We are a small maker of model aircraft and sell to club race pilots from a web catalogue. We need a racing quadcopter flown through video goggles, sold built, without propellers and battery.

1. Volume is 300 a year.
2. The catalogue price is about 480 euros, and structural spares for one broken corner cost under 12 euros.
3. It takes 5-inch propellers with a tip circle of up to 130 mm, M5 bore and 7 mm hub. Neighbouring discs stay at least 5 mm apart, and nothing on the craft enters them.
4. Each rotor gives 16 N of thrust from a six-cell pack, 22.2 V nominal, 25.2 V full.
5. The pack weighs up to 230 g and is up to 40 x 40 mm in section. Pilots change it without tools. It has an XT60 plug; a 20 N pull on our plug must not load soldered joints.
6. Mass is at most 350 g without propellers and battery.
7. Without propellers it fits a case compartment of 220 x 200 x 90 mm.
8. Circuit boards have M3 holes at 20 x 20 mm. Motors fit M3 screws on a 16 mm circle, so that customers can swap them.
9. The camera is 14 mm wide, with M2 threads in its sides. Its tilt is set by hand from 30 to 55 degrees and stops there.
10. Control at 2.4 GHz and video at 5.8 GHz hold across a 100 m course.
11. A pilot replaces a broken corner with hand keys in 20 minutes, without soldering.
12. A 50 N sideways knock on any motor neither breaks the structure nor lets discs touch.
13. Marshals can tell front from rear at 10 m.
14. It is used outdoors in dry weather and may wait in a car at 60 °C.
15. We are a small model-engineering shop. We have no extraction for conductive dust, and our printers take rigid plastics only.

# The design

**What a race asks of the craft**

1. **Loads.** Four rotors give 4 × 16 = 64 N. With pack and propellers the craft weighs about 0.57 kg, or 5.6 N, so thrust is over eleven times weight. At full thrust the pack and its guard plate pull with 0.239/0.57 × 64 = 27 N, or 13 N in each leg of the strap.

**Where the rotors go**

2. **A stretched X.** The motors stand 138 mm apart across and 156 mm lengthwise. Discs of 130 mm then clear by 8 mm and 26 mm. A square of 138 mm would be smaller, but the pack lies lengthwise and adds pitch inertia; the longer pitch lever, 78 against 69 mm, helps turn it.

3. **Separate arms.** A one-piece frame has fewer screws, but one broken corner scraps it. Here one arm outline serves all four corners, turned over for two, so one cheap spare fits anywhere.

**A body that carries bending and lets a strap through**

4. **Phenolic laminate.** Carbon laminate is about six times as stiff, but costs more and gives conductive dust that we cannot extract. Phenolic routes cleanly and does not screen the antennas. The arms are 5 mm thick, the middle plate 3 mm, and the bottom plate, top plate and braces 2 mm.
 - Each arm runs 75.4 mm from standoff to motor. At the standoff hole 8.75 mm of width remains: 16 × 75.4 / (8.75 × 5²/6) = 33 MPa, against roughly 100 MPa.
 - Taking 9 GPa and a 9 mm width, the tip rises 16 × 75.4³ / (3 × 9,000 × 94) = 2.7 mm. That is the price of this laminate.

5. **Arms clamped between two plates.** Two M3 screws, 11.6 mm apart along the arm, hold each root. The inner one carries 16 × 75.4 / 11.6 = 104 N into a press nut. Across the body's middle the front pair makes 2 × 16 × 78 = 2,500 N mm. The plates' mid-planes are 7.5 mm apart, so each takes 333 N in its plane, under 9 MPa at the bottom plate's access holes.

6. **Pack underneath.** On top it would cover the receiver antenna. The arm roots stop 11.5 mm from the middle, leaving a 23 mm tunnel for a 20 mm strap. A 3 mm rubber pad keeps the pack off the 1.65 mm screw heads. The cost is that the pack meets the ground first. A stone could pierce a cell and start a fire, so a 2 mm guard plate of tough polycarbonate is strapped on under the pack. At about 1.9 g/cm³ a 230 g pack of full section is 76 mm long; the plate is 90 mm. A slimmer pack is longer: at 35 × 35 mm it is 99 mm, and each end stands out unguarded by over 4 mm, so the plate must be lengthened before its drop tests. The strap lies in two notches, which keep the plate from sliding out. Drop tests must show whether 2 mm is enough.

7. **Braces under the arm tips.** A 50 N knock, square to one arm that takes it alone, gives 50 × 75.4 / 101 = 37 MPa at its standoff hole, which lies off the arm's middle. A 6.5 × 2 mm brace shares it with the neighbouring arm and holds their spacing. With both ends fixed it buckles at about 4π² × 9,000 × 4.33 / 138² = 81 N, against a 25 N share. Its ends run on as skids beyond the bells.

**Torque for 16 N**

8. **An outrunner on each arm, without gears.** A 130 mm disc needs at least 16^1.5 / √(2 × 1.2 × 0.0133) = 358 W. At 30,000 rpm and 65% efficiency that is 0.175 N m. The bought 1,960 rpm/V stator gives 9.55/1,960 × 40 A = 0.195 N m at peak and 0.12 N m at 25 A. Each controller channel carries 55 A.

9. **Motor structure.** Base and bell are 7075 aluminium, turned and milled. A 1.3 mm steel ring closes the magnetic path and holds the magnets against centrifugal force. Two 4 × 9 × 4 bearings carry a hollow 42CrMo4 shaft. An O-ring under the lower one preloads both, and also carries the thrust.

**Boards, camera and antennas**

10. **One stack.** Speed controller, our own flight controller and video board sit on soft grommets. The stack screws end 22 mm above the deck, so 25 mm standoffs leave 3 mm.

11. **Rigid prints that still grip.** Soft plastic would grip by stretching. PETG gets small crush ribs instead, and stands more heat than PLA. The camera mount has a ridge whose two slopes stop the tilt. The antenna holder carries a hollow mast, the capacitor clip and saddles for the battery leads. A fin marks the front.

12. **Cables.** Three 20 AWG wires run along each arm under two tape bands. Eight-way and six-way cables join the boards. The 12 AWG battery leads are tied to the saddles. The receiver's lead leaves by an open notch in the top plate, so the plate comes off without unplugging it, once the antenna's tie is cut.

**Making 300 a year**

- Laminate plates, arms and braces: routed, with no tooling to pay off.
- Guard plate: routed from polycarbonate sheet.
- Standoffs, washers, motor bases, bells, rings and shafts: turned; bases and bells also milled.
- Fin, camera mount and antenna holder: filament-printed PETG.
- Grip pad: cut from sheet; webbing: cut to length; buckle: bent wire.
- Flight controller: our own FR4 board, with parts on both faces.
- Bought: stators, magnets, bearings, speed controller, video board, camera, antennas, capacitor, plug and fasteners.

**Assembly**

1. Build and balance the rotors; press bearings into the bases, bond the stators, fit the rotors.
2. Press the nuts into the middle plate and fit the stack screws.
3. Lay the arms between the plates; fit root screws, standoffs and grip pad.
4. Screw on motors, then braces. The screws enter the 4 mm base by 3 mm and stay clear of the windings.
5. Fit the speed controller; solder motor wires, battery leads and capacitor.
6. Stack the flight controller and video board; connect their cables.
7. Press on camera mount and antenna holder; tie the leads and plug in the video antenna.
8. Slide the top plate under the holder's lip; fit screws, receiver antenna and fin.
9. Run on the propeller nuts; sew the strap and put the guard plate with it.

For a new arm, undo its motor, brace, root and standoff screws from below, cut the tape and draw it out. The motor stays wired.

**Check against the brief**

- Volume: met; nothing needs a mould. The shop's limits are kept too: no carbon is cut and no soft plastic printed.
- Price and spares: not costed; the craft, and one corner's arm, brace and screws, must be priced against 480 and 12 euros before release. Phenolic sheet and one arm outline serve them.
- Propellers: met by the fixed structure. Discs clear each other by 8 mm at rest. At full thrust the motors lean inward by 16 × 75.4² / (2 × 9,000 × 94) = 0.054 rad, which, 27 mm up and with 0.74 of it sideways, leaves 8 − 2 × 0.054 × 27 × 0.74 = 5.8 mm against the 5 mm asked. The camera mount's corner clears a disc by 3 mm at rest and about 1.5 mm at full thrust. The pack's own lead stays limp and must be plugged in and tucked away under the strap before flight. A 7 mm hub and the 7.2 mm nut fit on the 15 mm of M5 shaft above the bell.
- Thrust: to be tested. Peak torque exceeds the estimate by a tenth. Four rotors at 16 N take at least 4 × 358 / 0.65 = 2,200 W, or 99 A at 22.2 V, so full thrust lasts only until the current is cut back to 60 A, which leaves about 16 × (60/99)^(2/3) = 11 N a rotor. The buyer must say how long 16 N has to last; if that is longer than the plug bears, it takes a larger plug than the XT60 asked for.
- Pack: met. About 295 mm of webbing goes round a 174 mm girth, guard plate included, with some 95 mm to fold back. It opens by hand, and its 12 cm² of hooks hold 96 N in shear, against 13 N in a leg at full thrust.
- Plug pull: missed at the plug, where the soldered pins carry the pull; to be tested at the board. The holder's jaws see about 5.6 MPa at their thinnest section; the tie's grip on silicone is unproven. The plug's body must be fixed to a bracket on the frame, below the discs, so that no soldered joint feels the pull and our lead cannot swing into a propeller; the bracket's strength has to be worked out. The model that follows has neither this bracket nor the motors' plug contacts that I ask for below. Both hold up its release, as do the pricing, the guard plate's drop tests, the O-ring's endurance run and the measurement of the plug's heat.
- Mass: to be weighed. The 265 g budget is exceeded; the pieces add up to an estimated 320 g with strap and the 9 g guard plate, under 350 g. That leaves 30 g for the plug's bracket and the motors' plug contacts.
- Size: met, at about 193 × 177 × 81 mm, or 83 mm high with the guard plate flat under it, in 220 × 200 × 90 mm.
- Board and motor patterns: met, at 20 × 20 mm and on a 16 mm circle; each motor is held by three screws of its pattern.
- Camera fit and tilt: met, with 14 mm between the cheeks, M2 screws, and stops at 30 and 55 degrees. Whether the screws' friction still holds a set angle after a hot day is to be tested.
- Radio range: to be tested.
- Corner repair: no soldering, met for arm and brace, but missed for a broken motor, whose wires are soldered; 20 minutes with hand keys, to be tested, because a round standoff can turn with its locked screw. Each motor's three wires need plug contacts that bear the 40 A peak; their room on the arm and their mass have to be worked out.
- Side knock: strength met by calculation, at 37 MPa without the brace's help, or 37 + 33 = 70 MPa at full thrust, against roughly 100 MPa. Disc clearance to be tested: bending moves the motor 50 × 75.4³ / (3 × 9,000 × 304) = 2.6 mm, and twist and screw play add to that.
- Front marking: the fin provides it; recognition at 10 m to be tested.
- Heat: to be tested, because crush ribs can relax at 60 °C. Dry weather asks for no seals.

Trade-offs that I accept, except the last two, which stay open:

- With 38 g of motor on 16/2.7 = 5.9 N/mm, an arm rings near 60 Hz, so the gyro filters need tuning.
- Phenolic and PETG break sooner in a crash than carbon and soft plastic.
- The lens stands up to 5.5 mm ahead of the foremost edge of its cheeks.
- Full throttle draws 160 A for a second through a 60 A plug. Held longer, that could burn the plug, so the flight controller cuts the current back to 60 A before the plug grows too hot, at some cost in speed; the time allowed is to be found by measuring the plug's heat.
- The O-ring's life under thrust is unproven. An endurance run at 16 N must come before release; if the ring fails, a spring washer must replace it.

design.py (build123d, millimetres) builds the pieces and their assembly, and ends with product, the parts list, where each made piece names the folder of its shop programs. Its other words: bodies: what moves as one, the first standing still; joins: how the copies of a body hold; joints: a tree, each at 0 in the pose drawn; holds_by: the pair that keeps a setting, or hand, or load; stops: copies that meet at the end of a range; cables: drawn only; order: each copy with the way it comes from, and how far; show: about six seconds of the product at work; beside: lies by the product; in_place: wound, tied or threaded where it sits; yearly: how many are made in a year; spec: the ratings, loads, sizes and flows of such a product; drives: what moves each axis; tools: tool points with their payload; balances: it walks, flies, swims or balances. Part 1 of 2:

FILE: design.py
"""Braced 5-inch FPV racing quadcopter, without propellers and battery, its strap and guard plate beside it. x is forward, y left, z up."""
from math import asin, atan2, copysign, cos, degrees, hypot, radians, sin, tan

from build123d import *


# Fasteners
M3, M3_CLEAR = 3, 3.2
BUTTON_HEADS = {3: (5.7, 1.65, 2), 2.5: (4.7, 1.4, 1.5)}  # ISO 7380: head diameter, head height, key
PRESS_NUT_HOLE, PRESS_NUT_D, PRESS_NUT_H, PRESS_NUT_SHANK = 4.2, 6.3, 1.5, 0.9
NUT_AF, NUT_H, THIN_NUT_H = 5.5, 2.4, 1.8

# Frame
MOTOR_X, MOTOR_Y = 78, 69
POST_X, POST_Y = 27, 13.5
POST_D, POST_H, POST_THREAD = 5, 25, 8
BOTTOM_T, ARM_T, MIDDLE_T, TOP_T, BRACE_T = 2, 5, 3, 2, 2
MAT_L, MAT_W, MAT_T, MAT_HOLE, MAT_NOTCH = 52, 30, 3, 6.6, 8  # the grip pad keeps the battery off the screw heads
Z_BOTTOM = MAT_T
Z_ARM = Z_BOTTOM + BOTTOM_T
Z_MIDDLE = Z_ARM + ARM_T
Z_DECK = Z_MIDDLE + MIDDLE_T
Z_TOP = Z_DECK + POST_H
Z_ROOF = Z_TOP + TOP_T
CORNERS = [(1, 1), (-1, 1), (-1, -1), (1, -1)]  # front left, rear left, rear right, front right
STACK = 20  # the 20 x 20 board pattern
ROOT_X, ROOT_Y = 18.5, 5.5  # inner arm screw
ROOT_END, ROOT_GAP = 11.5, 0.1  # the roots leave a tunnel for the strap, and meet on the centre line
ACCESS_D = 6.5  # key holes under the stack screws

# Arm: u runs from the standoff to the motor, v to the outer side
ARM_L = hypot(MOTOR_X - POST_X, MOTOR_Y - POST_Y)
ARM_ANGLE = degrees(atan2(MOTOR_Y - POST_Y, MOTOR_X - POST_X))
ARM_MID = 1.5  # the beam's middle lies beside the line of the screws
ARM_BEAM = [(4, 12.2), (28, 9.2), (40, 8.8)]  # u, width
ARM_TIP = [(65, -2.9, 10), (76, -9.5, 10), (80.5, -15.5, 1.5), (84.5, -15, 2), (87.5, -6.5, 6), (86, 2, 20), (87, 13, 4), (84, 18.5, 2),
           (80.5, 19, 2), (77, 9.5, 2), (71, 12.5, 5), (60, 5.9, 10)]  # u, v, corner radius: two horns and a lobe
MOTOR_PCD, MOTOR_RELIEF = 16, 6.5  # the 16 mm M3 motor pattern
MOTOR_SCREWS = (-45, 45, 135)  # degrees from the arm; the first two also hold the brace
BRACE_X, BRACE_W = 87, 6.5
BRACE_END = [(79, -3, 1.5), (79.5, 2, 2), (76, 4.5, 2), (77, 11.5, 3), (85, 11, 6), (90, 7, 10), (97.5, 5, 1.5), (100, -3.5, 1), (90, -4, 6)]  # pad and skid, in u and v

# Plates: x, y, corner radius of a quarter or of the left half
BOTTOM_QUARTER = [(27, 0, 20), (34, 16, 4), (26, 21, 4), (15, 16, 20)]
MIDDLE_QUARTER = [(26, 0, 20), (33, 16.5, 4), (26, 18.5, 4), (15, 14.5, 20)]
WINDOW = (12, 9, 3)  # lightening window of the middle plate
GUARD_QUARTER = [(45, 22, 4), (11, 22, 0.5), (11, 20, 1)]  # with a notch for the strap
GUARD_T, GUARD_AT = 2, (0, -118, 0)
TOP_HALF = [(30, 0, 15), (33, 19.5, 5), (3, 14, 60), (-32, 19, 5), (-32, 8.5, 3.5), (-25, 6.5, 2)]
NOTCH_HALF = [(-25, 3, 1), (-21, 3, 1.5)]  # open to the rear, so that no antenna lead ties the plate to the stack
TOP_SLOT_L, TOP_SLOT_W, TOP_SLOT_X = 10, 3.2, 10.5  # they span the 20 x 20 pattern of a video unit
TOP_HOLE_X, TOP_HOLE_D = 10, 2.5
TIE_REAR, TIE_FRONT, TIE_HOLE = -17, 0.5, 4.5

# Motor 2207, z from the arm's top face
BELL_D, RIM_Z, RIM_CHAMFER = 28, 17.8, 0.6
SEAT_D, SEAT_Z = 11, 20.5
CONE_TOP, CONE_R = 20.1, 11.8
SKIRT_Z, SPIGOT_Z, SPIGOT_BORE = 15.9, 12.2, 23.4
POCKET_Z, POCKET_PLAY = 14.2, 0.25  # a pocket in the spigot for each magnet: its floor, and its play in degrees
HUB_Z, HUB_R, VAULT_Z = 17, 6, 16.2  # underside of the bell
VENTS, VENT_W, VENT_OUT, VENT_LONG, VENT_SHORT = 12, 1.6, 10.3, 6.8, 9.3  # slot centres' radii
DIMPLES, DIMPLE_R, DIMPLE_D = 24, 12.5, 1.2
GRIP_DEPTH, GRIP_IN = 0.35, 3.4  # vee grooves that grip the propeller
RING_Z, RING_BORE, RING_PRESS = 6, 25.4, 0.03  # flux ring
STATOR_D, STATOR_BORE, STATOR_Z, STATOR_H, TEETH = 22, 11, 7, 7, 12
YOKE_D, TOOTH_W, SHOE_T, SHOE_ARC, COIL_OVER = 13.4, 1.8, 0.7, 23, 1.6
MAGNETS, MAGNET_ARC, MAGNET_H, AIR_GAP, GLUE = 14, 21, 7.4, 0.25, 0.02
PUTTY_ARC, PUTTY_W, PUTTY_H = 30, 1.4, 0.6  # a dab of balancing compound under the magnets
BASE_T, LOBE_W, BASE_HUB, SHOULDER_D = 4, 6, 13.5, 12.4
BEARING_BORE, BEARING_D, BEARING_W, INNER_RING, OUTER_RING = 4, 9, 4, 5.6, 6  # bearing 684
LOWER_Z, UPPER_Z, LAND_D, BEARING_SEAT = 3, 11, 8, BEARING_D - 0.01
TUBE_TOP = UPPER_Z + BEARING_W
JOURNAL_D = BEARING_BORE - 0.01  # it slides in both inner rings, so that the O-ring preloads them and the bell pulls off by hand
SHAFT_D, SHAFT_PITCH, SHAFT_TOP, SHAFT_BORE, SHAFT_PRESS = 5, 0.8, 35.5, 2.05, 0.03  # M5 propeller shaft
THREAD_Z, TIP_CHAMFER, TIP_BORE = 23, 0.6, 2.5
SHAFT_FOOT, COLLAR_D, TIP_DEPTH = 2.2, 5.6, 17
THRUST_D, THRUST_T = 7, 1  # the flange under the bell takes the propeller nut's pull
KEEPER, KEEPER_L, KEEPER_THREAD, SHIM_D, SHIM_T, CORD = 2.5, 4, 5, 6, 0.5, 1  # screw, washer and O-ring under the shaft
LEAD_IN = 0.3
PROP_NUT_Z, PROP_NUT_H, FLANGE_D, PROP_NUT_AF = 28.5, 7.2, 10.6, 8  # parked at the tip; a propeller's 7 mm hub goes under it

# Fin and its washers
FOOT_T = 2.5
FOOT_HALF = [(37, 8, 5), (31, 21, 5), (21.5, 18, 5), (21.5, 9, 2), (13.5, 8, 5.5)]
FIN_ROWS = [(0, 16.5, 31, 7), (9, 17.2, 27.2, 5.8), (19, 16.8, 23.8, 5), (29, 15.2, 20.5, 4.4), (38, 12.8, 16.8, 4)]  # height, rear x, front x, thickness
FIN_EDGE, FIN_CAP, FIN_ROOT = 1.5, 1, 1.5
FOOT_SLOT_X, FOOT_SLOT_Y, FOOT_SLOT_L, FOOT_SLOT_W = 19, 4.4, 4.5, 1.2  # a slot for a tie on each side of the blade
CUP_D, CUP_TOP, CUP_H, CUP_BORE, CUP_FLOOR = 8, 7, 2.2, 6, 1

# Printed bores grip by crush ribs, where TPU would grip by its stretch
BORE_PLAY, CRUSH, RIBS, RIB_ARC, RIB_RAMP, RIB_L = 0.35, 0.04, 3, 20, 0.8, 1.5

# Camera and its mount
CAMERA_X, CAMERA_Z, CAMERA_TILT, TILT_RANGE = 33, Z_DECK + 13, 35, (30, 55)
CAMERA_W, CAMERA_L, LENS_D, LENS_TIP, CAMERA_THREAD = 14, 11, 9, 13, 3.5  # the 14 mm nano camera standard
M2, M2_CLEAR, CAMERA_SCREW_L = 2, 2.2, 5
SLEEVE_D, SLEEVE_BORE, SLEEVE_RIBS_AT, CHEEK_T, BROW_T = 8, POST_D + BORE_PLAY, 3, 2.5, 2
CHEEK = [(25, Z_DECK), (29.5, Z_DECK), (36.5, CAMERA_Z - 2), (41, Z_TOP - BROW_T), (41, Z_TOP), (25, Z_TOP)]  # x, z
BROW_HALF = [(32, 7), (41, 7), (41, 10.5), (38, 14), (28, 17), (24, 11)]

# Antenna holder
MAST_X, MAST_Z, MAST_LEAN, MAST_D, MAST_L = -42.5, Z_ROOF + 14.5, 45, 14, 30  # centre of the upper face
MAST_BORE, MAST_SLIT, SLIT_DEPTH, CROSS_AT, CROSS_D = 4.3, 2, 12, 10.5, 3.5
MAST_WALL, WEB_T, WEB_HOLE = 2, 1, 2.5  # the mast is hollow, so that the radiator stands in air; the antenna's sleeve stops on the web
WHIP_AT, WHIP_D, WHIP_L, CHOKE_D, CHOKE_L = 1, 1.2, 13, 3.5, 9  # video antenna, down the mast from its face: a quarter wave in air, and one in PTFE
BAR_H, HOLDER_FRONT, LIP_W, LIP_H, EYE_D = 4, -23, 12, 3, 9.4
LIP_PLAY, LIP_RIB_Y, LIP_RIB_D = 0.15, 4.5, 1  # two crush ribs under the lip nip the top plate
BAR_HALF = [(-23, 13.5), (-30.5, 15.5), (-36, 5)]
CAP_D, CAP_L, CAP_X, CAP_Z, CAP_LEADS = 10, 12.5, -39, Z_DECK + 15.5, 5
CAP_LEG_D, CAP_LEG_X, CAP_LEG_R = 0.8, -22.3, 1.2  # its sleeved legs, bent down to the battery pads
CLIP_WALL, CLIP_REAR, CLIP_BARB, CLIP_MOUTH, CLIP_LEAD_IN = 1.5, -30.5, 0.3, CAP_D + 0.4, 20  # the clip comes down over the can; lead-in in degrees
BEAD_AT, BEAD_W, BEAD_DEPTH, BEAD_RIB = CAP_L - 2, 1.8, 0.6, 0.3  # the can's rolled groove, and the clip's rib that lies in it
SADDLE_L, SADDLE_IN, SADDLE_LOW, SADDLE_HIGH = 3.2, 3.4, 1.4, 3.5  # the clip's jaws end in saddles on the battery leads; heights over the leads' axes
LEAD_TIE_W, LEAD_TIE_PLAY, LEAD_TIE_HEAD = 2.5, 0.2, (4.4, 4, 3.2)  # the strain relief: a tie round leads and saddles

# Stack
BOARD_T, BOARD_HOLE, BOARD_CORNER = 1.6, 4, 3
GROMMET_D, GROMMET_LIP, GROMMET_LOW, GROMMET_HIGH = 6, 1.3, 4.2, 6.2  # as squeezed by the nuts
WASHER_D, WASHER_T = 6, 1  # nylon washers keep the video board off the receiver's plug
Z_ESC_GROMMET = Z_DECK + NUT_H  # the speed controller clears the root screws' tips by 1.7
Z_ESC = Z_ESC_GROMMET + GROMMET_LIP
Z_SPACER = Z_ESC_GROMMET + GROMMET_LOW
Z_FC_GROMMET = Z_SPACER + THIN_NUT_H
Z_WASHER = Z_FC_GROMMET + GROMMET_HIGH
Z_VTX_GROMMET = Z_WASHER + WASHER_T
Z_FC = Z_WASHER - GROMMET_LIP - BOARD_T
Z_VTX = Z_VTX_GROMMET + GROMMET_LIP
Z_STACK_NUT = Z_VTX_GROMMET + GROMMET_LOW
ESC_L, ESC_W, FET, FET_H, SINK_T = 42, 34, 3.3, 0.9, 1.2
FET_X, FET_Y = (-17.5, -4.5, 0, 4.5, 17.5), 12
PAD_X, PAD_Y, PAD_D, PAD_H = (18, 13, 8), 15.8, 2.4, 1.5  # motor pads
TAB_X, TAB_Y, TAB_L, TAB_W, TAB_H = -18.5, 5, 5, 6, 0.4  # battery pads
Z_TAB = Z_ESC + BOARD_T + TAB_H
FC_SIZE, VTX_L, VTX_W = 30, 30, 26
SH_PITCH, SH_DEPTH, SH_H, SH_GRIP = 1, 4.3, 2.9, 1.5  # JST SH sockets and plugs
SH_MOUTH = FC_SIZE / 2 - 0.6
SH_BEND = 2  # least radius of a signal cable's loop
# Signal and colour of each wire, from contact 1 of the bought board's socket. The flight controller's sockets hang upside down, and count the other way.
ESC_LINK = [("VBAT", "red"), ("GND", "black"), ("CURRENT", "yellow"), ("TELEMETRY", "orange"), ("M1", "white"), ("M2", "white"), ("M3", "white"), ("M4", "white")]
VIDEO_LINK = [("+10V", "red"), ("GND", "black"), ("TX5", "yellow"), ("RX5", "white"), ("GND", "black"), ("CONTROL", "grey")]
UFL_H, UFL_PLUG_H, UFL_TAIL, COAX_D = 1.2, 2.5, 3, 1.1  # U.FL, at its greatest mated height
RX_SOCKET, VTX_SOCKET = (-11.9, 0), (-2, 0)

# Receiver antenna and its tie
DIPOLE_X, DIPOLE_HALF, DIPOLE_Z, DIPOLE_HUB, DIPOLE_HUB_W, DIPOLE_HUB_L = -7, 27, 2.8, 4.2, 3, 10
DIPOLE_WIRE, DIPOLE_CAP, DIPOLE_CAP_L = 1.4, 3, 13
TIE_W, TIE_T, TIE_HEAD, TIE_HEAD_H, TIE_HEAD_X = 3.6, 1, 6.6, 4.4, -12.5

# Battery lead: XT60
PLUG_AT, PLUG_YAW = (-47, -3, Z_DECK + 6.5), 8
PLUG_W, PLUG_H, PLUG_L, SHEATH_L, PIN_PITCH, PIN_D = 15.8, 8.2, 14.5, 11, 7.2, 3.5
NECK_IN, NECK_L, PLUG_GRIP = 1.1, 3, 0.02  # the body's neck in the sheath, and the grip a side of pins and plugs
LEAD_D, WIRE_D = 4, 1.7  # 12 AWG and 20 AWG, silicone
LEAD_Y, LEAD_Z = 5.5, Z_TAB + LEAD_D / 2
SCALLOP_W, SCALLOP_L = 7, 2.5  # thumb notch in the sheath's collar
WIRE_CLIMBS = [(29, 18.5, 2, -15, 1.8, 10), (25.5, 19, 2, 5, 0.6, 25), (15, 18.5, 3, -10, 1.4, 40)]  # x, y, height over the deck, heading, slope, heading at the pad
TAPE_T, TAPE_W, TAPE_AT = 0.25, 15, (11, 41)

# Strap
STRAP_AT, STRAP_YAW, LAP_RISE, ARCH_R = (-93.5, 141.5), -0.5, 15, 25
STRAP_W, STRAP_T, LAP_L, STRAP_RUN, TAIL_L, TAIL_R = 20, 0.8, 11, 160, 37, 8
PILE_T, HOOK_T = 1.2, 0.8  # loop tape along the band and hook tape under the tab, on the same face of the webbing
LOOP_R, FOLD_R, EASE_R, LOOP_OVER, FOLD_OVER = 1.7, 4.2, 5, 35, 12
BUCKLE_WIRE, BUCKLE_W, BUCKLE_L, BUCKLE_R, BUCKLE_GAP = 3, 26.5, 10, 4, 0.5
THREAD_W, THREAD_H, SEAM_IN, EDGE_SEAM_L = 0.5, 0.2, 2.5, 102

LOW = (Align.CENTER, Align.CENTER, Align.MIN)
HIGH = (Align.CENTER, Align.CENTER, Align.MAX)


def polar(r, angle):
    return r * cos(radians(angle)), r * sin(radians(angle))


def to_frame(u, v):
    """A point of the front left arm in the frame's x and y."""
    c, s = polar(1, ARM_ANGLE)
    return POST_X + u * c - v * s, POST_Y + u * s + v * c


def to_arm(x, y):
    c, s = polar(1, ARM_ANGLE)
    return (x - POST_X) * c + (y - POST_Y) * s, (y - POST_Y) * c - (x - POST_X) * s


def four(x, y):
    return [(sx * x, sy * y) for sx, sy in CORNERS]


def both_sides(half):
    """A left half, from front to rear, and its mirror image."""
    return [*half, *[(x, -y, *rest) for x, y, *rest in reversed(half) if y]]


def all_round(quarter):
    return both_sides([*quarter, *[(-x, y, r) for x, y, r in reversed(quarter)]])


def outline(corners):
    """A face through corners (x, y, radius)."""
    with BuildSketch(mode=Mode.PRIVATE) as sketch:
        Polygon(*[c[:2] for c in corners], align=None)
        for x, y, r in corners:
            fillet(sketch.vertices().sort_by_distance((x, y, 0))[0], r)
    return sketch.sketch


def section(points):
    """The half section (r, z) of a round piece."""
    with BuildSketch(Plane.XZ, mode=Mode.PRIVATE) as sketch:
        Polygon(*points, align=None)
    return sketch.sketch


def sector(r0, r1, arc):
    with BuildSketch(mode=Mode.PRIVATE) as sketch:
        Circle(r1)
        Circle(r0, mode=Mode.SUBTRACT)
        Polygon((0, 0), polar(2 * r1, -arc / 2), polar(2 * r1, arc / 2), align=None, mode=Mode.INTERSECT)
    return sketch.sketch


MOTOR_HOLES = [(ARM_L + u, v) for u, v in (polar(MOTOR_PCD / 2, a) for a in MOTOR_SCREWS)]


# ---------------------------------------------------------------- frame

def make_arm():
    inner = [(u, ARM_MID - w / 2, 20) for u, w in ARM_BEAM]
    outer = [(u, ARM_MID + w / 2, 20) for u, w in reversed(ARM_BEAM)]
    root = [(*to_arm(ROOT_END, 6), 2), (*to_arm(ROOT_END, ROOT_GAP), 1.5), (*to_arm(ROOT_X + 2.5, ROOT_GAP), 1.5)]
    with BuildPart() as arm:
        extrude(outline(inner + ARM_TIP + outer + root), ARM_T, dir=(0, 0, 1))
        with Locations((0, 0), to_arm(ROOT_X, ROOT_Y), *MOTOR_HOLES):
            Hole(M3_CLEAR / 2)
        with Locations((ARM_L, 0)):
            Hole(MOTOR_RELIEF / 2)
    return arm.part


def make_brace():
    """Its origin lies in the middle of the bar."""
    end = [(*to_frame(u, v), r) for u, v, r in BRACE_END]
    half = [(BRACE_X - BRACE_W / 2, MOTOR_Y - 8, 10), *end, (BRACE_X + BRACE_W / 2, MOTOR_Y + 3, 6)]
    with BuildPart() as brace:
        extrude(outline(both_sides([(x - BRACE_X, y, r) for x, y, r in half])), BRACE_T, dir=(0, 0, 1))
        with Locations(*both_sides([(x - BRACE_X, y) for x, y in (to_frame(*h) for h in MOTOR_HOLES[:2])])):
            Hole(M3_CLEAR / 2)
    return brace.part


def make_bottom_plate():
    with BuildPart() as plate:
        extrude(outline(all_round(BOTTOM_QUARTER)), BOTTOM_T, dir=(0, 0, 1))
        with Locations(*four(POST_X, POST_Y), *four(ROOT_X, ROOT_Y)):
            Hole(M3_CLEAR / 2)
        with GridLocations(STACK, STACK, 2, 2):
            Hole(ACCESS_D / 2)
    return plate.part


def make_grip_pad():
    with BuildPart() as pad:
        with BuildSketch():
            Rectangle(MAT_L, MAT_W)
            with Locations(*four(POST_X, POST_Y)):
                Circle(MAT_NOTCH / 2, mode=Mode.SUBTRACT)
            fillet(vertices(), 1)
            with Locations(*four(ROOT_X, ROOT_Y), *four(STACK / 2, STACK / 2)):
                Circle(MAT_HOLE / 2, mode=Mode.SUBTRACT)
        extrude(amount=MAT_T)
    return pad.part


def make_guard_plate():
    """Strapped on under the battery, against stones."""
    with BuildPart() as guard:
        extrude(outline(all_round(GUARD_QUARTER)), GUARD_T, dir=(0, 0, 1))
    return guard.part


def make_middle_plate():
    with BuildPart() as plate:
        with BuildSketch():
            add(outline(all_round(MIDDLE_QUARTER)))
            RectangleRounded(*WINDOW, mode=Mode.SUBTRACT)
        extrude(amount=MIDDLE_T)
        with Locations(*four(POST_X, POST_Y), *four(STACK / 2, STACK / 2)):
            Hole(M3_CLEAR / 2)
        with Locations(*four(ROOT_X, ROOT_Y)):
            Hole(PRESS_NUT_HOLE / 2)
    return plate.part


def make_top_plate():
    with BuildPart() as plate:
        with BuildSketch():
            add(outline(both_sides(TOP_HALF + NOTCH_HALF)))
            with Locations(*four(TOP_SLOT_X, STACK / 2)):
                SlotOverall(TOP_SLOT_L, TOP_SLOT_W, mode=Mode.SUBTRACT)
        extrude(amount=TOP_T)
        with Locations(*four(POST_X, POST_Y)):
            Hole(M3_CLEAR / 2)
        with Locations((TIE_REAR, 0), (TIE_FRONT, 0)):
            Hole(TIE_HOLE / 2)
        with Locations((TOP_HOLE_X, 0)):
            Hole(TOP_HOLE_D / 2)
    return plate.part


POST_DRILL, POST_DEPTH = 2.5, POST_THREAD + 2


def make_standoff():
    r, c, point = POST_D / 2, LEAD_IN, POST_DRILL / 2 / tan(radians(59))
    hole = [(0, POST_DEPTH + point), (POST_DRILL / 2, POST_DEPTH), (POST_DRILL / 2, POST_THREAD), (M3 / 2, POST_THREAD), (M3 / 2, 0), (r - c, 0), (r, c)]
    with BuildPart() as post:
        revolve(section(hole + [(x, POST_H - z) for x, z in reversed(hole)]), Axis.Z)
    return post.part


def make_dished_washer():
    with BuildPart() as cup:
        revolve(section([(M3_CLEAR / 2, 0), (CUP_D / 2, 0), (CUP_D / 2, CUP_FLOOR), (CUP_TOP / 2, CUP_H), (CUP_BORE / 2, CUP_H),
                         (CUP_BORE / 2, CUP_FLOOR), (M3_CLEAR / 2, CUP_FLOOR)]), Axis.Z)
    return cup.part


# ---------------------------------------------------------------- printed pieces

def crush_ribs(d):
    """Ribs with a ramp at each end, for a bore about z that grips a diameter d."""
    wall, crest = (d + BORE_PLAY) / 2, d / 2 - CRUSH
    half = [(wall + CRUSH, RIB_L / 2 + RIB_RAMP), (crest, RIB_L / 2)]
    with BuildPart(mode=Mode.PRIVATE) as rib:
        revolve(Rot(0, 0, -RIB_ARC / 2) * section(both_sides(half)), Axis.Z, RIB_ARC)
    with BuildPart(mode=Mode.PRIVATE) as ribs:
        with PolarLocations(0, RIBS):
            add(rib.part)
    return ribs.part


def make_fin():
    with BuildPart() as fin:
        extrude(outline(both_sides(FOOT_HALF)), FOOT_T, dir=(0, 0, 1))
        fillet(fin.edges().group_by(Axis.Z)[-1], 0.8)
        for z, rear, front, thick in FIN_ROWS:
            with BuildSketch(Plane.XY.offset(FOOT_T + z)):
                with Locations(((rear + front) / 2, 0)):
                    RectangleRounded(front - rear, thick, FIN_EDGE)
        loft()
        chamfer(fin.edges().group_by(Axis.Z)[-1], FIN_CAP)
        fillet([e for w in fin.faces().filter_by(Plane.XY).sort_by(Axis.Z)[1].inner_wires() for e in w.edges()], FIN_ROOT)
        with Locations((POST_X, POST_Y), (POST_X, -POST_Y)):
            Hole(M3_CLEAR / 2 + 0.1)
        with BuildSketch(), Locations((FOOT_SLOT_X, FOOT_SLOT_Y), (FOOT_SLOT_X, -FOOT_SLOT_Y)):
            SlotOverall(FOOT_SLOT_L, FOOT_SLOT_W)
        extrude(amount=FOOT_T + FIN_ROOT, mode=Mode.SUBTRACT)
    return fin.part


def make_camera_mount():
    """Drawn at its height in the frame."""
    with BuildPart() as mount:
        with BuildSketch(Plane.XZ.offset(CAMERA_W / 2)):
            Polygon(*CHEEK, align=None)
        extrude(amount=CHEEK_T)
        with Locations((POST_X, -POST_Y, Z_DECK)):
            Cylinder(SLEEVE_D / 2, POST_H, align=LOW)
            Box(POST_D - 1, POST_Y - CAMERA_W / 2, POST_H, align=(Align.CENTER, Align.MIN, Align.MIN))  # web from sleeve to cheek
        mirror(about=Plane.XZ)
        with BuildSketch(Plane.XY.offset(Z_TOP - BROW_T)):
            Polygon(*both_sides(BROW_HALF), align=None)
        extrude(amount=BROW_T)
        with BuildSketch(Plane.XZ):  # a ridge over the camera: each of its slopes stops the tilt one way
            low, high = TILT_RANGE
            dx, dz = polar(CAMERA_W / 2 / cos(radians(high - low) / 2), 90 + (low + high) / 2)
            x, z, rear = CAMERA_X + dx, CAMERA_Z + dz, CHEEK[0][0]
            Polygon((x, z), (x + (Z_TOP - BROW_T - z) / tan(radians(high)), Z_TOP - BROW_T), (rear, Z_TOP - BROW_T), (rear, z - (x - rear) * tan(radians(low))), align=None)
        extrude(amount=CAMERA_W / 2, both=True)
        with Locations((POST_X, POST_Y), (POST_X, -POST_Y)):
            Hole(SLEEVE_BORE / 2, 2 * Z_TOP)
        ribs = crush_ribs(POST_D)
        with Locations(*[(POST_X, y, z) for y in (POST_Y, -POST_Y) for z in (Z_DECK + SLEEVE_RIBS_AT, Z_TOP - SLEEVE_RIBS_AT)]):
            add(ribs)
        with Locations(Plane.XZ), Locations((CAMERA_X, CAMERA_Z)):
            Cylinder(M2_CLEAR / 2, 2 * POST_Y, mode=Mode.SUBTRACT)
    return mount.part


MAST = Pos(MAST_X, 0, MAST_Z) * Rot(0, -MAST_LEAN, 0)  # z points out of the mast's face


def make_antenna_holder():
    """Drawn at its height in the frame."""
    z_bar, feed = Z_TOP - BAR_H, WHIP_AT + WHIP_L
    r, outer, z_saddle = CAP_D / 2, LEAD_Y + LEAD_D / 2, LEAD_Z + SADDLE_LOW
    barb = r - CLIP_BARB
    z_barb = CAP_Z - (r ** 2 - barb ** 2) ** 0.5
    z_mouth = z_barb - (CLIP_MOUTH / 2 - barb) / tan(radians(CLIP_LEAD_IN))
    eyes = [(-POST_X, POST_Y), (-POST_X, -POST_Y)]
    post_ribs, choke_ribs = crush_ribs(POST_D), crush_ribs(CHOKE_D)
    with BuildPart() as holder:
        with Locations(MAST):
            Cylinder(MAST_D / 2, MAST_L, align=HIGH)
        fillet(holder.edges().filter_by(GeomType.CIRCLE).sort_by(Axis.Z)[-1], 1)
        split(bisect_by=Plane.XY.offset(z_bar), keep=Keep.TOP)
        with Locations((HOLDER_FRONT, 0, Z_ROOF)):
            Box(BAR_H, LIP_W, LIP_H, align=(Align.MAX, Align.CENTER, Align.MIN))  # lip over the top plate
        with BuildSketch(Plane.XY.offset(z_bar)):
            Polygon(*both_sides(BAR_HALF), align=None)
            with Locations(*eyes):
                Circle(EYE_D / 2)
                Circle(SLEEVE_BORE / 2, mode=Mode.SUBTRACT)
        extrude(amount=BAR_H)
        split(bisect_by=Plane.YZ.offset(HOLDER_FRONT), keep=Keep.BOTTOM)
        with Locations(*[(x, y, z_bar + BAR_H / 2) for x, y in eyes]):
            add(post_ribs)
        with BuildSketch(Plane.YZ.offset(CLIP_REAR)):  # clip for the capacitor, open below
            with Locations((0, CAP_Z)):
                Circle(r + CLIP_WALL)
                Circle(r - BEAD_RIB, mode=Mode.SUBTRACT)
            Polygon((r, CAP_Z), (r, z_saddle), (outer, z_saddle), (outer, z_mouth), (r + CLIP_WALL, CAP_Z), align=None)
            mirror(about=Plane.YZ)
            Polygon(*[(y, z) for z, y in both_sides([(LEAD_Z, CLIP_MOUTH / 2), (z_mouth, CLIP_MOUTH / 2), (z_barb, barb), (CAP_Z, barb - BEAD_RIB)])], align=None, mode=Mode.SUBTRACT)
        extrude(amount=HOLDER_FRONT - CLIP_REAR)
        with BuildSketch(Plane.XZ), Locations((CAP_X, CAP_Z)):
            end, rib, crest = HOLDER_FRONT - CAP_X, r - BEAD_RIB, 0.15
            Polygon((0, 0), (end, 0), (end, r), (BEAD_AT + crest + BEAD_RIB, r), (BEAD_AT + crest, rib), (BEAD_AT - crest, rib), (BEAD_AT - crest - BEAD_RIB, r), (0, r), align=None)
        revolve(axis=Axis((0, 0, CAP_Z), (1, 0, 0)), mode=Mode.SUBTRACT)
        with BuildSketch(Plane.YZ.offset(HOLDER_FRONT)), Locations((0, z_saddle)), GridLocations(SADDLE_IN + outer, 0, 2, 1):  # saddles
            Rectangle(outer - SADDLE_IN, SADDLE_HIGH - SADDLE_LOW, align=(Align.CENTER, Align.MIN))
        extrude(amount=-SADDLE_L)
        with BuildSketch(Plane.YZ.offset(HOLDER_FRONT)), Locations((LEAD_Y, LEAD_Z), (-LEAD_Y, LEAD_Z)):
            Circle(LEAD_D / 2)
        extrude(amount=CLIP_REAR - HOLDER_FRONT, mode=Mode.SUBTRACT)
        with Locations((HOLDER_FRONT, 0, LEAD_Z + SADDLE_HIGH)):  # the tie lies in a notch of each jaw
            Box(LEAD_TIE_W + LEAD_TIE_PLAY, 2 * outer, TIE_T + LEAD_TIE_PLAY, align=(Align.MAX, Align.CENTER, Align.MIN), mode=Mode.SUBTRACT)
        with BuildSketch(Plane.XY.offset(Z_TOP)):  # room for the top plate's rear edge
            add(outline(both_sides(TOP_HALF)))
            offset(amount=0.25)
        extrude(amount=TOP_T + LIP_PLAY, mode=Mode.SUBTRACT)
        with BuildSketch(Plane.YZ.offset(HOLDER_FRONT - LEAD_IN)), Locations((0, Z_ROOF - CRUSH + LIP_RIB_D / 2)), GridLocations(2 * LIP_RIB_Y, 0, 2, 1):
            Circle(LIP_RIB_D / 2)
        extrude(amount=-RIB_L - RIB_RAMP)
        with Locations(MAST):
            Cylinder(MAST_BORE / 2, MAST_WALL, align=HIGH, mode=Mode.SUBTRACT)
            Cylinder(WEB_HOLE / 2, feed, align=HIGH, mode=Mode.SUBTRACT)
            Box(MAST_D, MAST_SLIT, SLIT_DEPTH, align=(Align.MAX, Align.CENTER, Align.MAX), mode=Mode.SUBTRACT)
            with Locations((0, 0, -MAST_WALL)):
                Cylinder(MAST_D / 2 - MAST_WALL, feed - WEB_T - MAST_WALL, align=HIGH, mode=Mode.SUBTRACT)
            with Locations((0, 0, -feed)):  # the antenna goes in from the foot, tip first: its plug passes no bore
                Cylinder((CHOKE_D + BORE_PLAY) / 2, MAST_L + CHOKE_D - feed, align=HIGH, mode=Mode.SUBTRACT)
            with Locations((0, 0, -feed - RIB_L - RIB_RAMP), (0, 0, -feed - CHOKE_L + RIB_L + RIB_RAMP)):
                add(choke_ribs, rotation=(0, 0, 180))
            with Locations((1, 0, -CROSS_AT)):
                Cylinder(CROSS_D / 2, 2 * MAST_D, rotation=(90, 0, 0), mode=Mode.SUBTRACT)
        with Locations((HOLDER_FRONT, 0, Z_TOP)):  # the bore's mouth is open toward the top plate's notch
            Box(BAR_H / 2, CHOKE_D, BAR_H / 2, align=(Align.MAX, Align.CENTER, Align.MAX), mode=Mode.SUBTRACT)
    return holder.part


# ---------------------------------------------------------------- motor

TUBE_D = STATOR_BORE - 2 * GLUE
BASE_OUTSIDE = [(MOTOR_PCD / 2 + LOBE_W / 2, BASE_T), (SHOULDER_D / 2, BASE_T), (SHOULDER_D / 2, STATOR_Z), (TUBE_D / 2, STATOR_Z),
                (TUBE_D / 2, TUBE_TOP - LEAD_IN), (TUBE_D / 2 - LEAD_IN, TUBE_TOP)]
BASE_INSIDE = [(BEARING_SEAT / 2 + LEAD_IN, TUBE_TOP), (BEARING_SEAT / 2, TUBE_TOP - LEAD_IN), (BEARING_SEAT / 2, UPPER_Z), (LAND_D / 2, UPPER_Z),
               (LAND_D / 2, LOWER_Z + BEARING_W), (BEARING_SEAT / 2, LOWER_Z + BEARING_W), (BEARING_SEAT / 2, LEAD_IN), (BEARING_SEAT / 2 + LEAD_IN, 0)]


def make_motor_base():
    with BuildPart() as base:
        with BuildSketch() as cross:
            Circle(BASE_HUB / 2)
            with PolarLocations(0, 2, 45, 180):
                SlotCenterToCenter(MOTOR_PCD, LOBE_W)
            fillet([v for v in cross.vertices() if hypot(v.X, v.Y) < BASE_HUB / 2 + 0.1], 2)
        extrude(amount=BASE_T)
        revolve(section([(0, BASE_T), *BASE_OUTSIDE[1:], (0, TUBE_TOP)]), Axis.Z)
        revolve(section([(0, TUBE_TOP), *BASE_INSIDE, (0, 0)]), Axis.Z, mode=Mode.SUBTRACT)
        with PolarLocations(MOTOR_PCD / 2, 4, 45):
            Hole(M3 / 2, BASE_T)
    return base.part


SPIGOT_D = RING_BORE + RING_PRESS
BELL_TOP = [(SEAT_D / 2, SEAT_Z), (SEAT_D / 2, CONE_TOP), (CONE_R, RIM_Z), (BELL_D / 2 - RIM_CHAMFER, RIM_Z), (BELL_D / 2, RIM_Z - RIM_CHAMFER)]
BELL_SKIRT = [(BELL_D / 2, SKIRT_Z), (SPIGOT_D / 2, SKIRT_Z), (SPIGOT_D / 2, SPIGOT_Z + LEAD_IN), (SPIGOT_D / 2 - LEAD_IN, SPIGOT_Z)]
BELL_VAULT = [(SPIGOT_BORE / 2, SPIGOT_Z), (SPIGOT_BORE / 2, VAULT_Z), (HUB_R, HUB_Z), (SHAFT_D / 2 + LEAD_IN, HUB_Z), (SHAFT_D / 2, HUB_Z + LEAD_IN)]


def make_bell():
    with BuildPart() as bell:
        revolve(section([*BELL_TOP, *BELL_SKIRT, *BELL_VAULT, (SHAFT_D / 2, SEAT_Z)]), Axis.Z)
        with BuildSketch(Plane.XY.offset(SPIGOT_Z)), PolarLocations(0, MAGNETS):  # the teeth between the pockets space the magnets
            add(sector(STATOR_D / 2, BELL_D / 2, MAGNET_ARC + POCKET_PLAY))
        extrude(amount=POCKET_Z - SPIGOT_Z, mode=Mode.SUBTRACT)
        with BuildSketch(Plane.XY.offset(SPIGOT_Z)):
            for inner, turn in ((VENT_LONG, 0), (VENT_SHORT, 180 / VENTS)):
                with PolarLocations((inner + VENT_OUT) / 2, VENTS, turn):
                    SlotCenterToCenter(VENT_OUT - inner, VENT_W)
        extrude(amount=SEAT_Z, mode=Mode.SUBTRACT)
        with Locations((0, 0, RIM_Z)), PolarLocations(DIMPLE_R, DIMPLES, 180 / DIMPLES):
            Cone(0, DIMPLE_D / 2, DIMPLE_D / 2, align=HIGH, mode=Mode.SUBTRACT)
        with BuildPart(mode=Mode.PRIVATE) as groove:
            with BuildSketch(Plane.YZ.offset(GRIP_IN)):
                Polygon((0, SEAT_Z - GRIP_DEPTH), (2 * GRIP_DEPTH, SEAT_Z + GRIP_DEPTH), (-2 * GRIP_DEPTH, SEAT_Z + GRIP_DEPTH), align=None)
            extrude(amount=SEAT_D / 2 - GRIP_IN + 0.2)
            revolve(groove.faces().sort_by(Axis.X)[0].split(Plane.XZ), Axis((GRIP_IN, 0, 0), (0, 0, -1)), 180)
        with PolarLocations(0, VENTS, 180 / VENTS):
            add(groove.part, mode=Mode.SUBTRACT)
    return bell.part


RING_INSIDE = [(RING_BORE / 2, SKIRT_Z), (RING_BORE / 2, RING_Z + 2 * LEAD_IN), (RING_BORE / 2 + LEAD_IN / 2, RING_Z)]


def make_flux_ring():
    with BuildPart() as ring:
        revolve(section([*RING_INSIDE, (BELL_D / 2, RING_Z), (BELL_D / 2, SKIRT_Z)]), Axis.Z)
    return ring.part


SEAT_FIT = SHAFT_D + SHAFT_PRESS
SHAFT_LOWER = [(JOURNAL_D / 2 - LEAD_IN, SHAFT_FOOT), (JOURNAL_D / 2, SHAFT_FOOT + LEAD_IN), (JOURNAL_D / 2, TUBE_TOP), (COLLAR_D / 2, TUBE_TOP)]
SHAFT_UPPER = [(COLLAR_D / 2, HUB_Z - THRUST_T), (THRUST_D / 2, HUB_Z - THRUST_T), (THRUST_D / 2, HUB_Z), (SEAT_FIT / 2, HUB_Z), (SEAT_FIT / 2, SEAT_Z - LEAD_IN),
               (SHAFT_D / 2, SEAT_Z), (SHAFT_D / 2, SHAFT_TOP - TIP_CHAMFER), (SHAFT_D / 2 - TIP_CHAMFER, SHAFT_TOP)]


def make_shaft():
    with BuildPart() as shaft:
        z, point = SHAFT_TOP - TIP_DEPTH, (TIP_BORE - SHAFT_BORE) / 2 / tan(radians(59))
        revolve(section([*SHAFT_LOWER, *SHAFT_UPPER, (TIP_BORE / 2, SHAFT_TOP), (TIP_BORE / 2, z), (SHAFT_BORE / 2, z - point),
                         (SHAFT_BORE / 2, SHAFT_FOOT + KEEPER_THREAD), (KEEPER / 2, SHAFT_FOOT + KEEPER_THREAD), (KEEPER / 2, SHAFT_FOOT)]), Axis.Z)
    return shaft.part


def make_stator():
    with BuildPart() as stator:
        with BuildSketch(Plane.XY.offset(STATOR_Z)):
            Circle(YOKE_D / 2)
            with PolarLocations(0, TEETH):
                Rectangle(STATOR_D / 2 - SHOE_T / 2, TOOTH_W, align=(Align.MIN, Align.CENTER))
                add(sector(STATOR_D / 2 - SHOE_T, STATOR_D / 2, SHOE_ARC))
            Circle(STATOR_BORE / 2, mode=Mode.SUBTRACT)
        extrude(amount=STATOR_H)
    return stator.part


def make_windings():
    start, end, middle = YOKE_D / 2 + 0.1, STATOR_D / 2 - SHOE_T - 0.3, STATOR_Z + STATOR_H / 2
    with BuildPart(mode=Mode.PRIVATE) as coil:
        for r in (start, end):
            with BuildSketch(Plane.YZ.offset(r)), Locations((0, middle)):
                RectangleRounded(2 * r * tan(radians(180 / TEETH - 1)), STATOR_H + 2 * COIL_OVER, COIL_OVER)
        loft()
        with Locations((start, 0, middle)):
            Box(STATOR_D, TOOTH_W, STATOR_H, mode=Mode.SUBTRACT)
    with BuildPart() as windings:
        with PolarLocations(0, TEETH):
            add(coil.part)
        with BuildSketch(Plane.XY.offset(STATOR_Z - 1)):  # the wires from coil to coil
            Circle(start + 0.8)
            Circle(SHOULDER_D / 2 + 0.2, mode=Mode.SUBTRACT)
        extrude(amount=0.8)
    return windings.part


def make_magnet():
    with BuildPart() as magnet:
        with BuildSketch(Plane.XY.offset(POCKET_Z - MAGNET_H)):
            add(sector(STATOR_D / 2 + AIR_GAP, RING_BORE / 2 - GLUE, MAGNET_ARC))
        extrude(amount=MAGNET_H)
    return magnet.part


def make_putty():
    with BuildPart() as putty:
        with BuildSketch(Plane.XY.offset(POCKET_Z - MAGNET_H)):
            add(sector(RING_BORE / 2 - PUTTY_W, RING_BORE / 2, PUTTY_ARC))
        extrude(amount=-PUTTY_H)
    return putty.part


def make_ring(bore, outside, height):
    """Bearing rings and washers."""
    with BuildPart() as ring:
        Cylinder(outside / 2, height, align=LOW)
        Hole(bore / 2)
    return ring.part


def make_o_ring():
    with BuildPart() as ring:
        Torus((BEARING_BORE + CORD) / 2, CORD / 2)
    return ring.part


def make_prop_nut():
    r = PROP_NUT_AF / 2
    with BuildPart() as nut:
        with BuildSketch():
            RegularPolygon(r, 6, major_radius=False)
        extrude(amount=PROP_NUT_H - 2.2)
        revolve(section([(0, 0), (FLANGE_D / 2, 0), (FLANGE_D / 2, 0.8), (r - 0.2, 1.8), (r - 0.2, PROP_NUT_H), (0, PROP_NUT_H)]), Axis.Z)
        fillet(nut.edges().group_by(Axis.Z)[-1], 0.9)
        Hole(SHAFT_D / 2, PROP_NUT_H)
    return nut.part


# ---------------------------------------------------------------- standard fasteners

def make_button_screw(d, length):
    head, high, key = BUTTON_HEADS[d]
    with BuildPart() as screw:
        with BuildSketch(Plane.XZ):
            with BuildLine():
                Polyline((key * 0.6, high), (0, high), (0, -length), (0.38 * d, -length), (d / 2, 0.12 * d - length), (d / 2, 0), (head / 2, 0), (head / 2, 0.15 * high))
                RadiusArc((head / 2, 0.15 * high), (key * 0.6, high), -head / 2)
            make_face()
        revolve(axis=Axis.Z)
        with BuildSketch(Plane.XY.offset(high)):
            RegularPolygon(key / 2, 6, major_radius=False)
        extrude(amount=-0.65 * high, mode=Mode.SUBTRACT)
    return screw.part


def make_camera_screw():
    with BuildPart() as screw:
        Cylinder(1.9, M2, align=LOW)
        Cylinder(M2 / 2, CAMERA_SCREW_L, align=HIGH)
        with BuildSketch(Plane.XY.offset(M2)):
            RegularPolygon(0.75, 6, major_radius=False)
        extrude(amount=-1.1, mode=Mode.SUBTRACT)
    return screw.part


def make_nut(height):
    with BuildPart() as nut:
        with BuildSketch():
            RegularPolygon(NUT_AF / 2, 6, major_radius=False)
            Circle(M3 / 2, mode=Mode.SUBTRACT)
        extrude(amount=height)
    return nut.part


def make_press_nut():
    with BuildPart() as nut:
        Cylinder(PRESS_NUT_D / 2, PRESS_NUT_H, align=LOW)
        Cylinder(PRESS_NUT_HOLE / 2, PRESS_NUT_SHANK, align=HIGH)
        Hole(M3 / 2)
    return nut.part


def make_grommet(height):
    with BuildPart() as grommet:
        Cylinder(GROMMET_D / 2, height, align=LOW)
        with BuildSketch(Plane.XY.offset(height - GROMMET_LIP)):
            Circle(GROMMET_D)
            Circle(BOARD_HOLE / 2, mode=Mode.SUBTRACT)
        extrude(amount=-BOARD_T, mode=Mode.SUBTRACT)
        Hole(M3 / 2)
    return grommet.part


# ---------------------------------------------------------------- electronics

def board_outline(length, width, corner):
    with BuildSketch(mode=Mode.PRIVATE) as sketch:
        RectangleRounded(length, width, corner)
        with GridLocations(STACK, STACK, 2, 2):
            Circle(BOARD_HOLE / 2, mode=Mode.SUBTRACT)
    return sketch.sketch


def make_flight_controller():
    with BuildPart() as board:
        extrude(board_outline(FC_SIZE, FC_SIZE, BOARD_CORNER), BOARD_T)
    return board.part


def make_speed_controller():
    with BuildPart() as esc:
        extrude(board_outline(ESC_L, ESC_W, 1.5), BOARD_T)
        for z in (-FET_H, BOARD_T):  # 24 power transistors, half of them on each face
            with Locations(*[(x, sy * FET_Y, z) for x in FET_X for sy in (1, -1)], (0, FET_Y - 4.5, z), (0, 4.5 - FET_Y, z)):
                Box(FET, FET, FET_H, align=LOW)
        with Locations((0, 0, 0)), GridLocations(6, 5.5, 2, 2):  # a processor for each motor
            Box(4, 4, FET_H, align=HIGH)
        with Locations((0, 0, BOARD_T)), GridLocations(9, 5.5, 2, 2):  # gate drivers
            Box(4, 4, FET_H, align=LOW)
    return esc.part


def make_heat_sink():
    with BuildPart() as sink:
        with BuildSketch():
            RectangleRounded(FC_SIZE, 2 * FET_Y + FET, 1)
            with GridLocations(STACK + 8, STACK + 8, 2, 2):
                RectangleRounded(15, 15, 3, mode=Mode.SUBTRACT)
        extrude(amount=SINK_T)
        with Locations((0, 0, SINK_T)), GridLocations(2.4, 0, 5, 1):
            Box(1, ESC_W, SINK_T / 3, align=HIGH, mode=Mode.SUBTRACT)
    return sink.part


def make_motor_pad():
    with BuildPart() as pad:
        Cylinder(PAD_D / 2, PAD_H, align=LOW)
        fillet(pad.edges().group_by(Axis.Z)[-1], 1)
    return pad.part


def make_battery_pad():
    with BuildPart() as pad:
        Box(TAB_L, TAB_W, TAB_H, align=LOW)
    return pad.part


def make_video_board():
    with BuildPart() as vtx:
        extrude(board_outline(VTX_L, VTX_W, 2), BOARD_T)
        with Locations((5.5, 0, BOARD_T)):
            Box(8, 9, 1.1, align=LOW)  # video processor
        with Locations((0, 9, BOARD_T), (0, -9, BOARD_T)):
            Box(6, 5, 1, align=LOW)  # radio and amplifier
        with Locations((VTX_L / 2 - 1.5, 0, BOARD_T)):
            Box(3, 11, 1.4, align=LOW)  # camera socket
    return vtx.part


def make_socket(ways):
    """JST SH, side entry: its mouth lies at x = 0 and faces +x."""
    with BuildPart() as socket:
        Box(SH_DEPTH, (ways + 2) * SH_PITCH, SH_H, align=(Align.MAX, Align.CENTER, Align.MIN))
        with Locations((0, 0, SH_H / 2)):
            Box(SH_DEPTH - 1.3, (ways + 0.8) * SH_PITCH, SH_H - 1, align=(Align.MAX, Align.CENTER, Align.CENTER), mode=Mode.SUBTRACT)
    return socket.part


def make_signal_plug(ways):
    with BuildPart() as plug:
        with Locations((0, 0, SH_H / 2)):
            Box(SH_DEPTH - 1.3, (ways + 0.8) * SH_PITCH + 2 * PLUG_GRIP, SH_H - 1 + 2 * PLUG_GRIP, align=(Align.MAX, Align.CENTER, Align.CENTER))
            Box(SH_GRIP, (ways + 2) * SH_PITCH, SH_H - 0.4, align=(Align.MIN, Align.CENTER, Align.CENTER))
    return plug.part


def make_coax_socket():
    with BuildPart() as socket:
        Box(2.6, 2.6, 0.4, align=LOW)
        Cylinder(1, UFL_H, align=LOW)
    return socket.part


def make_coax_plug():
    with BuildPart() as plug:
        with Locations((0, 0, 0.4)):
            Cylinder(1.4, UFL_PLUG_H - 0.4, align=LOW)
        with Locations((0, 0, UFL_PLUG_H)):
            Box(UFL_TAIL, 1.6, 1.4, align=(Align.MAX, Align.CENTER, Align.MAX))
        Cylinder(1, UFL_H, align=LOW, mode=Mode.SUBTRACT)
    return plug.part


def make_camera():
    """It looks along +x and tilts about y."""
    with BuildPart() as camera:
        Box(CAMERA_L, CAMERA_W, CAMERA_W)
        fillet(camera.edges().filter_by(Axis.X), 1.5)
        with BuildSketch(Plane.YZ):
            Circle(LENS_D / 2 - 0.5)
        extrude(amount=LENS_TIP - 3)
        with BuildSketch(Plane.YZ.offset(LENS_TIP - 3)):
            Circle(LENS_D / 2)
        extrude(amount=3)
        with BuildSketch(Plane.YZ.offset(LENS_TIP)):
            Circle(LENS_D / 2 - 1.2)
        extrude(amount=-0.5, mode=Mode.SUBTRACT)
        with Locations(Plane.XZ.offset(CAMERA_W / 2), Plane.ZX.offset(CAMERA_W / 2)):
            Cylinder(M2 / 2, CAMERA_THREAD, align=HIGH, mode=Mode.SUBTRACT)
    return camera.part


def make_capacitor():
    with BuildPart() as can:
        Cylinder(CAP_D / 2, CAP_L, align=LOW)
        fillet(can.edges(), 0.6)
        revolve(section([(CAP_D / 2, BEAD_AT - BEAD_W / 2), (CAP_D / 2, BEAD_AT + BEAD_W / 2), (CAP_D / 2 - BEAD_DEPTH, BEAD_AT)]), Axis.Z, mode=Mode.SUBTRACT)
    return can.part


def make_capacitor_leg():
    """From the can to its battery pad, drawn at its height in the frame."""
    start, z_pad = (CAP_X + CAP_L, 0, CAP_Z), Z_TAB + CAP_LEG_D / 2
    with BuildPart() as leg:
        with BuildLine() as path:
            FilletPolyline(start, (CAP_LEG_X, 0, CAP_Z), (CAP_LEG_X, 0, z_pad), (TAB_X, 0, z_pad), radius=CAP_LEG_R)
        with BuildSketch(Plane(start, z_dir=(1, 0, 0))):
            Circle(CAP_LEG_D / 2)
        sweep(path=path.wire())
    return leg.part


def make_video_antenna():
    """A sleeve dipole: the radiator, and under it the sleeve by which it is held."""
    with BuildPart() as whip:
        Cylinder(WHIP_D / 2, WHIP_L, align=HIGH)
        with Locations((0, 0, -WHIP_L)):
            Cylinder(CHOKE_D / 2, CHOKE_L, align=HIGH)
        chamfer(whip.edges().filter_by(GeomType.CIRCLE).group_by(SortBy.RADIUS)[-1], LEAD_IN)
    return whip.part


def make_receiver_antenna():
    """A T dipole along y; its middle piece lies on z = 0."""
    with BuildPart() as dipole:
        with Locations(Location((0, 0, DIPOLE_Z), (90, 0, 0))):
            with Locations((0, 0, DIPOLE_HALF - DIPOLE_CAP_L / 2), (0, 0, DIPOLE_CAP_L / 2 - DIPOLE_HALF)):
                Cylinder(DIPOLE_CAP / 2, DIPOLE_CAP_L)
            fillet(dipole.edges().filter_by(GeomType.CIRCLE), 1)
            Cylinder(DIPOLE_WIRE / 2, 2 * DIPOLE_HALF - 2)
        with BuildSketch(Plane.XZ), Locations((0, DIPOLE_HUB / 2)):
            RectangleRounded(DIPOLE_HUB_W, DIPOLE_HUB, 1.4)
        extrude(amount=DIPOLE_HUB_L / 2, both=True)
    return dipole.part


def make_cable_tie():
    """Drawn tight round the antenna and the top plate, whose upper face is z = 0."""
    rear, front, hub, t = TIE_REAR + TIE_HOLE / 2 - 1, TIE_FRONT - TIE_HOLE / 2 + 1, DIPOLE_HUB_W / 2, TIE_T
    with BuildPart() as tie:
        with BuildSketch(Plane.XZ) as loop:
            Polygon((rear, -TOP_T), (front, -TOP_T), (front, 0), (DIPOLE_X + hub, DIPOLE_HUB), (DIPOLE_X - hub, DIPOLE_HUB), (DIPOLE_X - hub - 1, 0), (rear, 0), align=None)
            room = loop.sketch_local
            offset(amount=t)
            add(room, mode=Mode.SUBTRACT)
        extrude(amount=TIE_W / 2, both=True)
        with BuildSketch(Plane.XY.offset(t)), Locations((TIE_HEAD_X, 0)):
            RegularPolygon(TIE_HEAD / 2, 6, major_radius=False, rotation=30)
        extrude(amount=TIE_HEAD_H)
    return tie.part


def make_lead_tie():
    """Drawn tight round both battery leads and their saddles, the leads' axes at z = 0."""
    with BuildPart() as tie:
        with BuildSketch(Plane.YZ) as loop:
            with Locations((0, -LEAD_D / 2)):
                Rectangle(2 * LEAD_Y + LEAD_D, LEAD_D / 2 + SADDLE_HIGH, align=(Align.CENTER, Align.MIN))
            fillet(loop.vertices().group_by(Axis.Y)[0], LEAD_D / 2)
            room = loop.sketch_local
            offset(amount=TIE_T)
            add(room, mode=Mode.SUBTRACT)
        extrude(amount=LEAD_TIE_W / 2, both=True)
        with Locations((0, LEAD_Y, -(LEAD_D + TIE_T) / 2)):
            Box(*LEAD_TIE_HEAD, align=(Align.CENTER, Align.MAX, Align.MAX))
    return tie.part


PLUG = Pos(*PLUG_AT) * Rot(0, 0, PLUG_YAW)  # the leads enter at its origin, the mouth faces -x

def plug_face(x, less=0.0):
    """The XT60 section: two corners are cut off as its key."""
    w, h = PLUG_W / 2 - less, PLUG_H / 2 - less
    with BuildSketch(Plane.YZ.offset(x), mode=Mode.PRIVATE) as sketch:
        Polygon((-w, -h), (w - 2.4, -h), (w, 2.4 - h), (w, h - 2.4), (w - 2.4, h), (-w, h), align=None)
        fillet(sketch.vertices(), 0.6)
    return sketch.sketch


def make_battery_plug():
    mouth = -SHEATH_L - PLUG_L
    with BuildPart() as plug:
        extrude(plug_face(mouth), PLUG_L, dir=(1, 0, 0))
        extrude(plug_face(-SHEATH_L, NECK_IN), NECK_L, dir=(1, 0, 0))
        extrude(plug_face(mouth, 0.9), 8, dir=(1, 0, 0), mode=Mode.SUBTRACT)
        with BuildSketch(Plane.YZ), GridLocations(PIN_PITCH, 0, 2, 1):
            Circle(PIN_D / 2 - PLUG_GRIP)
        extrude(amount=mouth, mode=Mode.SUBTRACT)
    return plug.part


def make_plug_sheath():
    with BuildPart() as sheath:
        with BuildSketch(Plane.YZ):
            RectangleRounded(PLUG_W - 1, PLUG_H - 0.6, 2.5)
        with BuildSketch(Plane.YZ.offset(1.5 - SHEATH_L)):
            RectangleRounded(PLUG_W, PLUG_H, 2)
        loft()
        with BuildSketch(Plane.YZ.offset(-SHEATH_L)):
            RectangleRounded(PLUG_W + 0.8, PLUG_H + 0.6, 1.5)
        extrude(amount=1.5)
        with Locations(*[(-x, 0, side * PLUG_H / 2) for x in (2, 4, 6) for side in (1, -1)]):
            Box(0.6, PLUG_W, 1.2, mode=Mode.SUBTRACT)  # finger grooves
        for side in (1, -1):
            with BuildSketch(Plane.XY.offset(side * (PLUG_H / 2 - LEAD_IN))), Locations((-SHEATH_L, 0)):
                Ellipse(SCALLOP_L, SCALLOP_W / 2)
            extrude(amount=side, mode=Mode.SUBTRACT)
        with BuildSketch(Plane.YZ), GridLocations(PIN_PITCH, 0, 2, 1):
            Circle(LEAD_D / 2)
        extrude(amount=-SHEATH_L, mode=Mode.SUBTRACT)
        extrude(plug_face(-SHEATH_L, NECK_IN + PLUG_GRIP), NECK_L, dir=(1, 0, 0), mode=Mode.SUBTRACT)
    return sheath.part


def make_plug_pin():
    with BuildPart() as pin:
        with BuildSketch(Plane.YZ.offset(-SHEATH_L / 2)):
            Circle(PIN_D / 2)
        extrude(amount=1 - SHEATH_L / 2 - PLUG_L)
        fillet(pin.edges().group_by(Axis.X)[0], 1)
    return pin.part


def make_battery_lead(side):
    """From its pad on the speed controller, under its saddle, to its pin in the plug; side is 1 on the left."""
    start, clear = [Vector(x, side * LEAD_Y, LEAD_Z) for x in (TAB_X + 1, CLIP_REAR)]
    entry, end = [(PLUG * Pos(x, side * PIN_PITCH / 2, 0)).position for x in (0.5, -SHEATH_L / 2)]
    with BuildPart() as lead:
        with BuildLine() as path:
            Line(start, clear)
            Spline(clear, entry, tangents=[(-1, 0, 0), (end - entry).normalized()])
            Line(entry, end)
        with BuildSketch(Plane(start, z_dir=(-1, 0, 0))):
            Circle(LEAD_D / 2)
        sweep(path=path.wire())
    return lead.part


def beam_width(u):
    for (u0, w0), (u1, w1) in zip(ARM_BEAM, ARM_BEAM[1:]):
        if u <= u1:
            return w0 + (w1 - w0) * (u - u0) / (u1 - u0)
    return ARM_BEAM[-1][1]


def make_tape(start):
    """A band round the arm and its three wires, centred on the beam."""
    with BuildPart() as tape:
        for more, mode in ((TAPE_T, Mode.ADD), (0, Mode.SUBTRACT)):
            for u in (start, start + TAPE_W):
                w, crown = beam_width(u) / 2 + more, 1.4 * WIRE_D + more
                with BuildSketch(Plane.YZ.offset(u)):
                    Polygon(*[(v, z) for z, v in both_sides([(-more, w), (ARM_T + more / 2, w), (ARM_T + WIRE_D + 0.05 + more, crown)])], align=None)
            loft(mode=mode)
    return tape.part


# ---------------------------------------------------------------- battery strap

def slope_length(rise, angle, *radii):
    """The straight length that a slope needs beside its arcs."""
    return (rise - sum(radii) * (1 - cos(radians(angle)))) / sin(radians(angle))


LOOP_MID, FOLD_MID, EASE_MID = (r + STRAP_T / 2 for r in (LOOP_R, FOLD_R, EASE_R))
PLY, TAB_PLY = STRAP_T + 0.15, STRAP_T + PILE_T + HOOK_T  # from layer to layer, at the lap and under the tab
LOOP_SLOPE = slope_length(2 * LOOP_MID - PLY, LOOP_OVER, LOOP_MID, EASE_MID)
LAP_FREE = (LOOP_MID + EASE_MID) * sin(radians(LOOP_OVER)) + LOOP_SLOPE * cos(radians(LOOP_OVER))
BAR_Z = STRAP_T + LOOP_R
LAP = Pos(0, 0, BAR_Z) * Rot(0, -LAP_RISE, 0) * Pos(0, 0, -BAR_Z)
ARCH = LAP * Pos(LAP_FREE + LAP_L + 1, 0, PLY - ARCH_R)  # centre of the arch
DROOP = degrees(asin((ARCH.position.Z + ARCH_R) / STRAP_RUN))
# The webbing from the end that is sewn under: a straight length, then a turn (positive to the left as seen from -y) and its inner radius
STRAP_PATH = [(LAP_FREE + LAP_L, -180 - LOOP_OVER, LOOP_R), (LOOP_SLOPE, LOOP_OVER, EASE_R),
              (LAP_L + 1, -LAP_RISE - DROOP, ARCH_R), (STRAP_RUN, 180 + FOLD_OVER, FOLD_R),
              (slope_length(2 * FOLD_MID - TAB_PLY, FOLD_OVER, FOLD_MID, EASE_MID), -FOLD_OVER, EASE_R), (TAIL_L, 0, 0)]


def strap_legs():
    """Start, heading and length of each straight of the webbing's middle line, and the turn after it with its centre."""
    at, heading, legs = Vector(LAP_FREE + LAP_L, STRAP_T / 2), 180, []
    for length, turn, radius in STRAP_PATH:
        end = at + Vector(polar(length, heading))
        centre = end + Vector(polar(radius + STRAP_T / 2, heading + copysign(90, turn)))
        legs.append((at, heading, length, turn, centre))
        at, heading = centre + (end - centre).rotate(Axis.Z, turn), heading + turn
    return legs
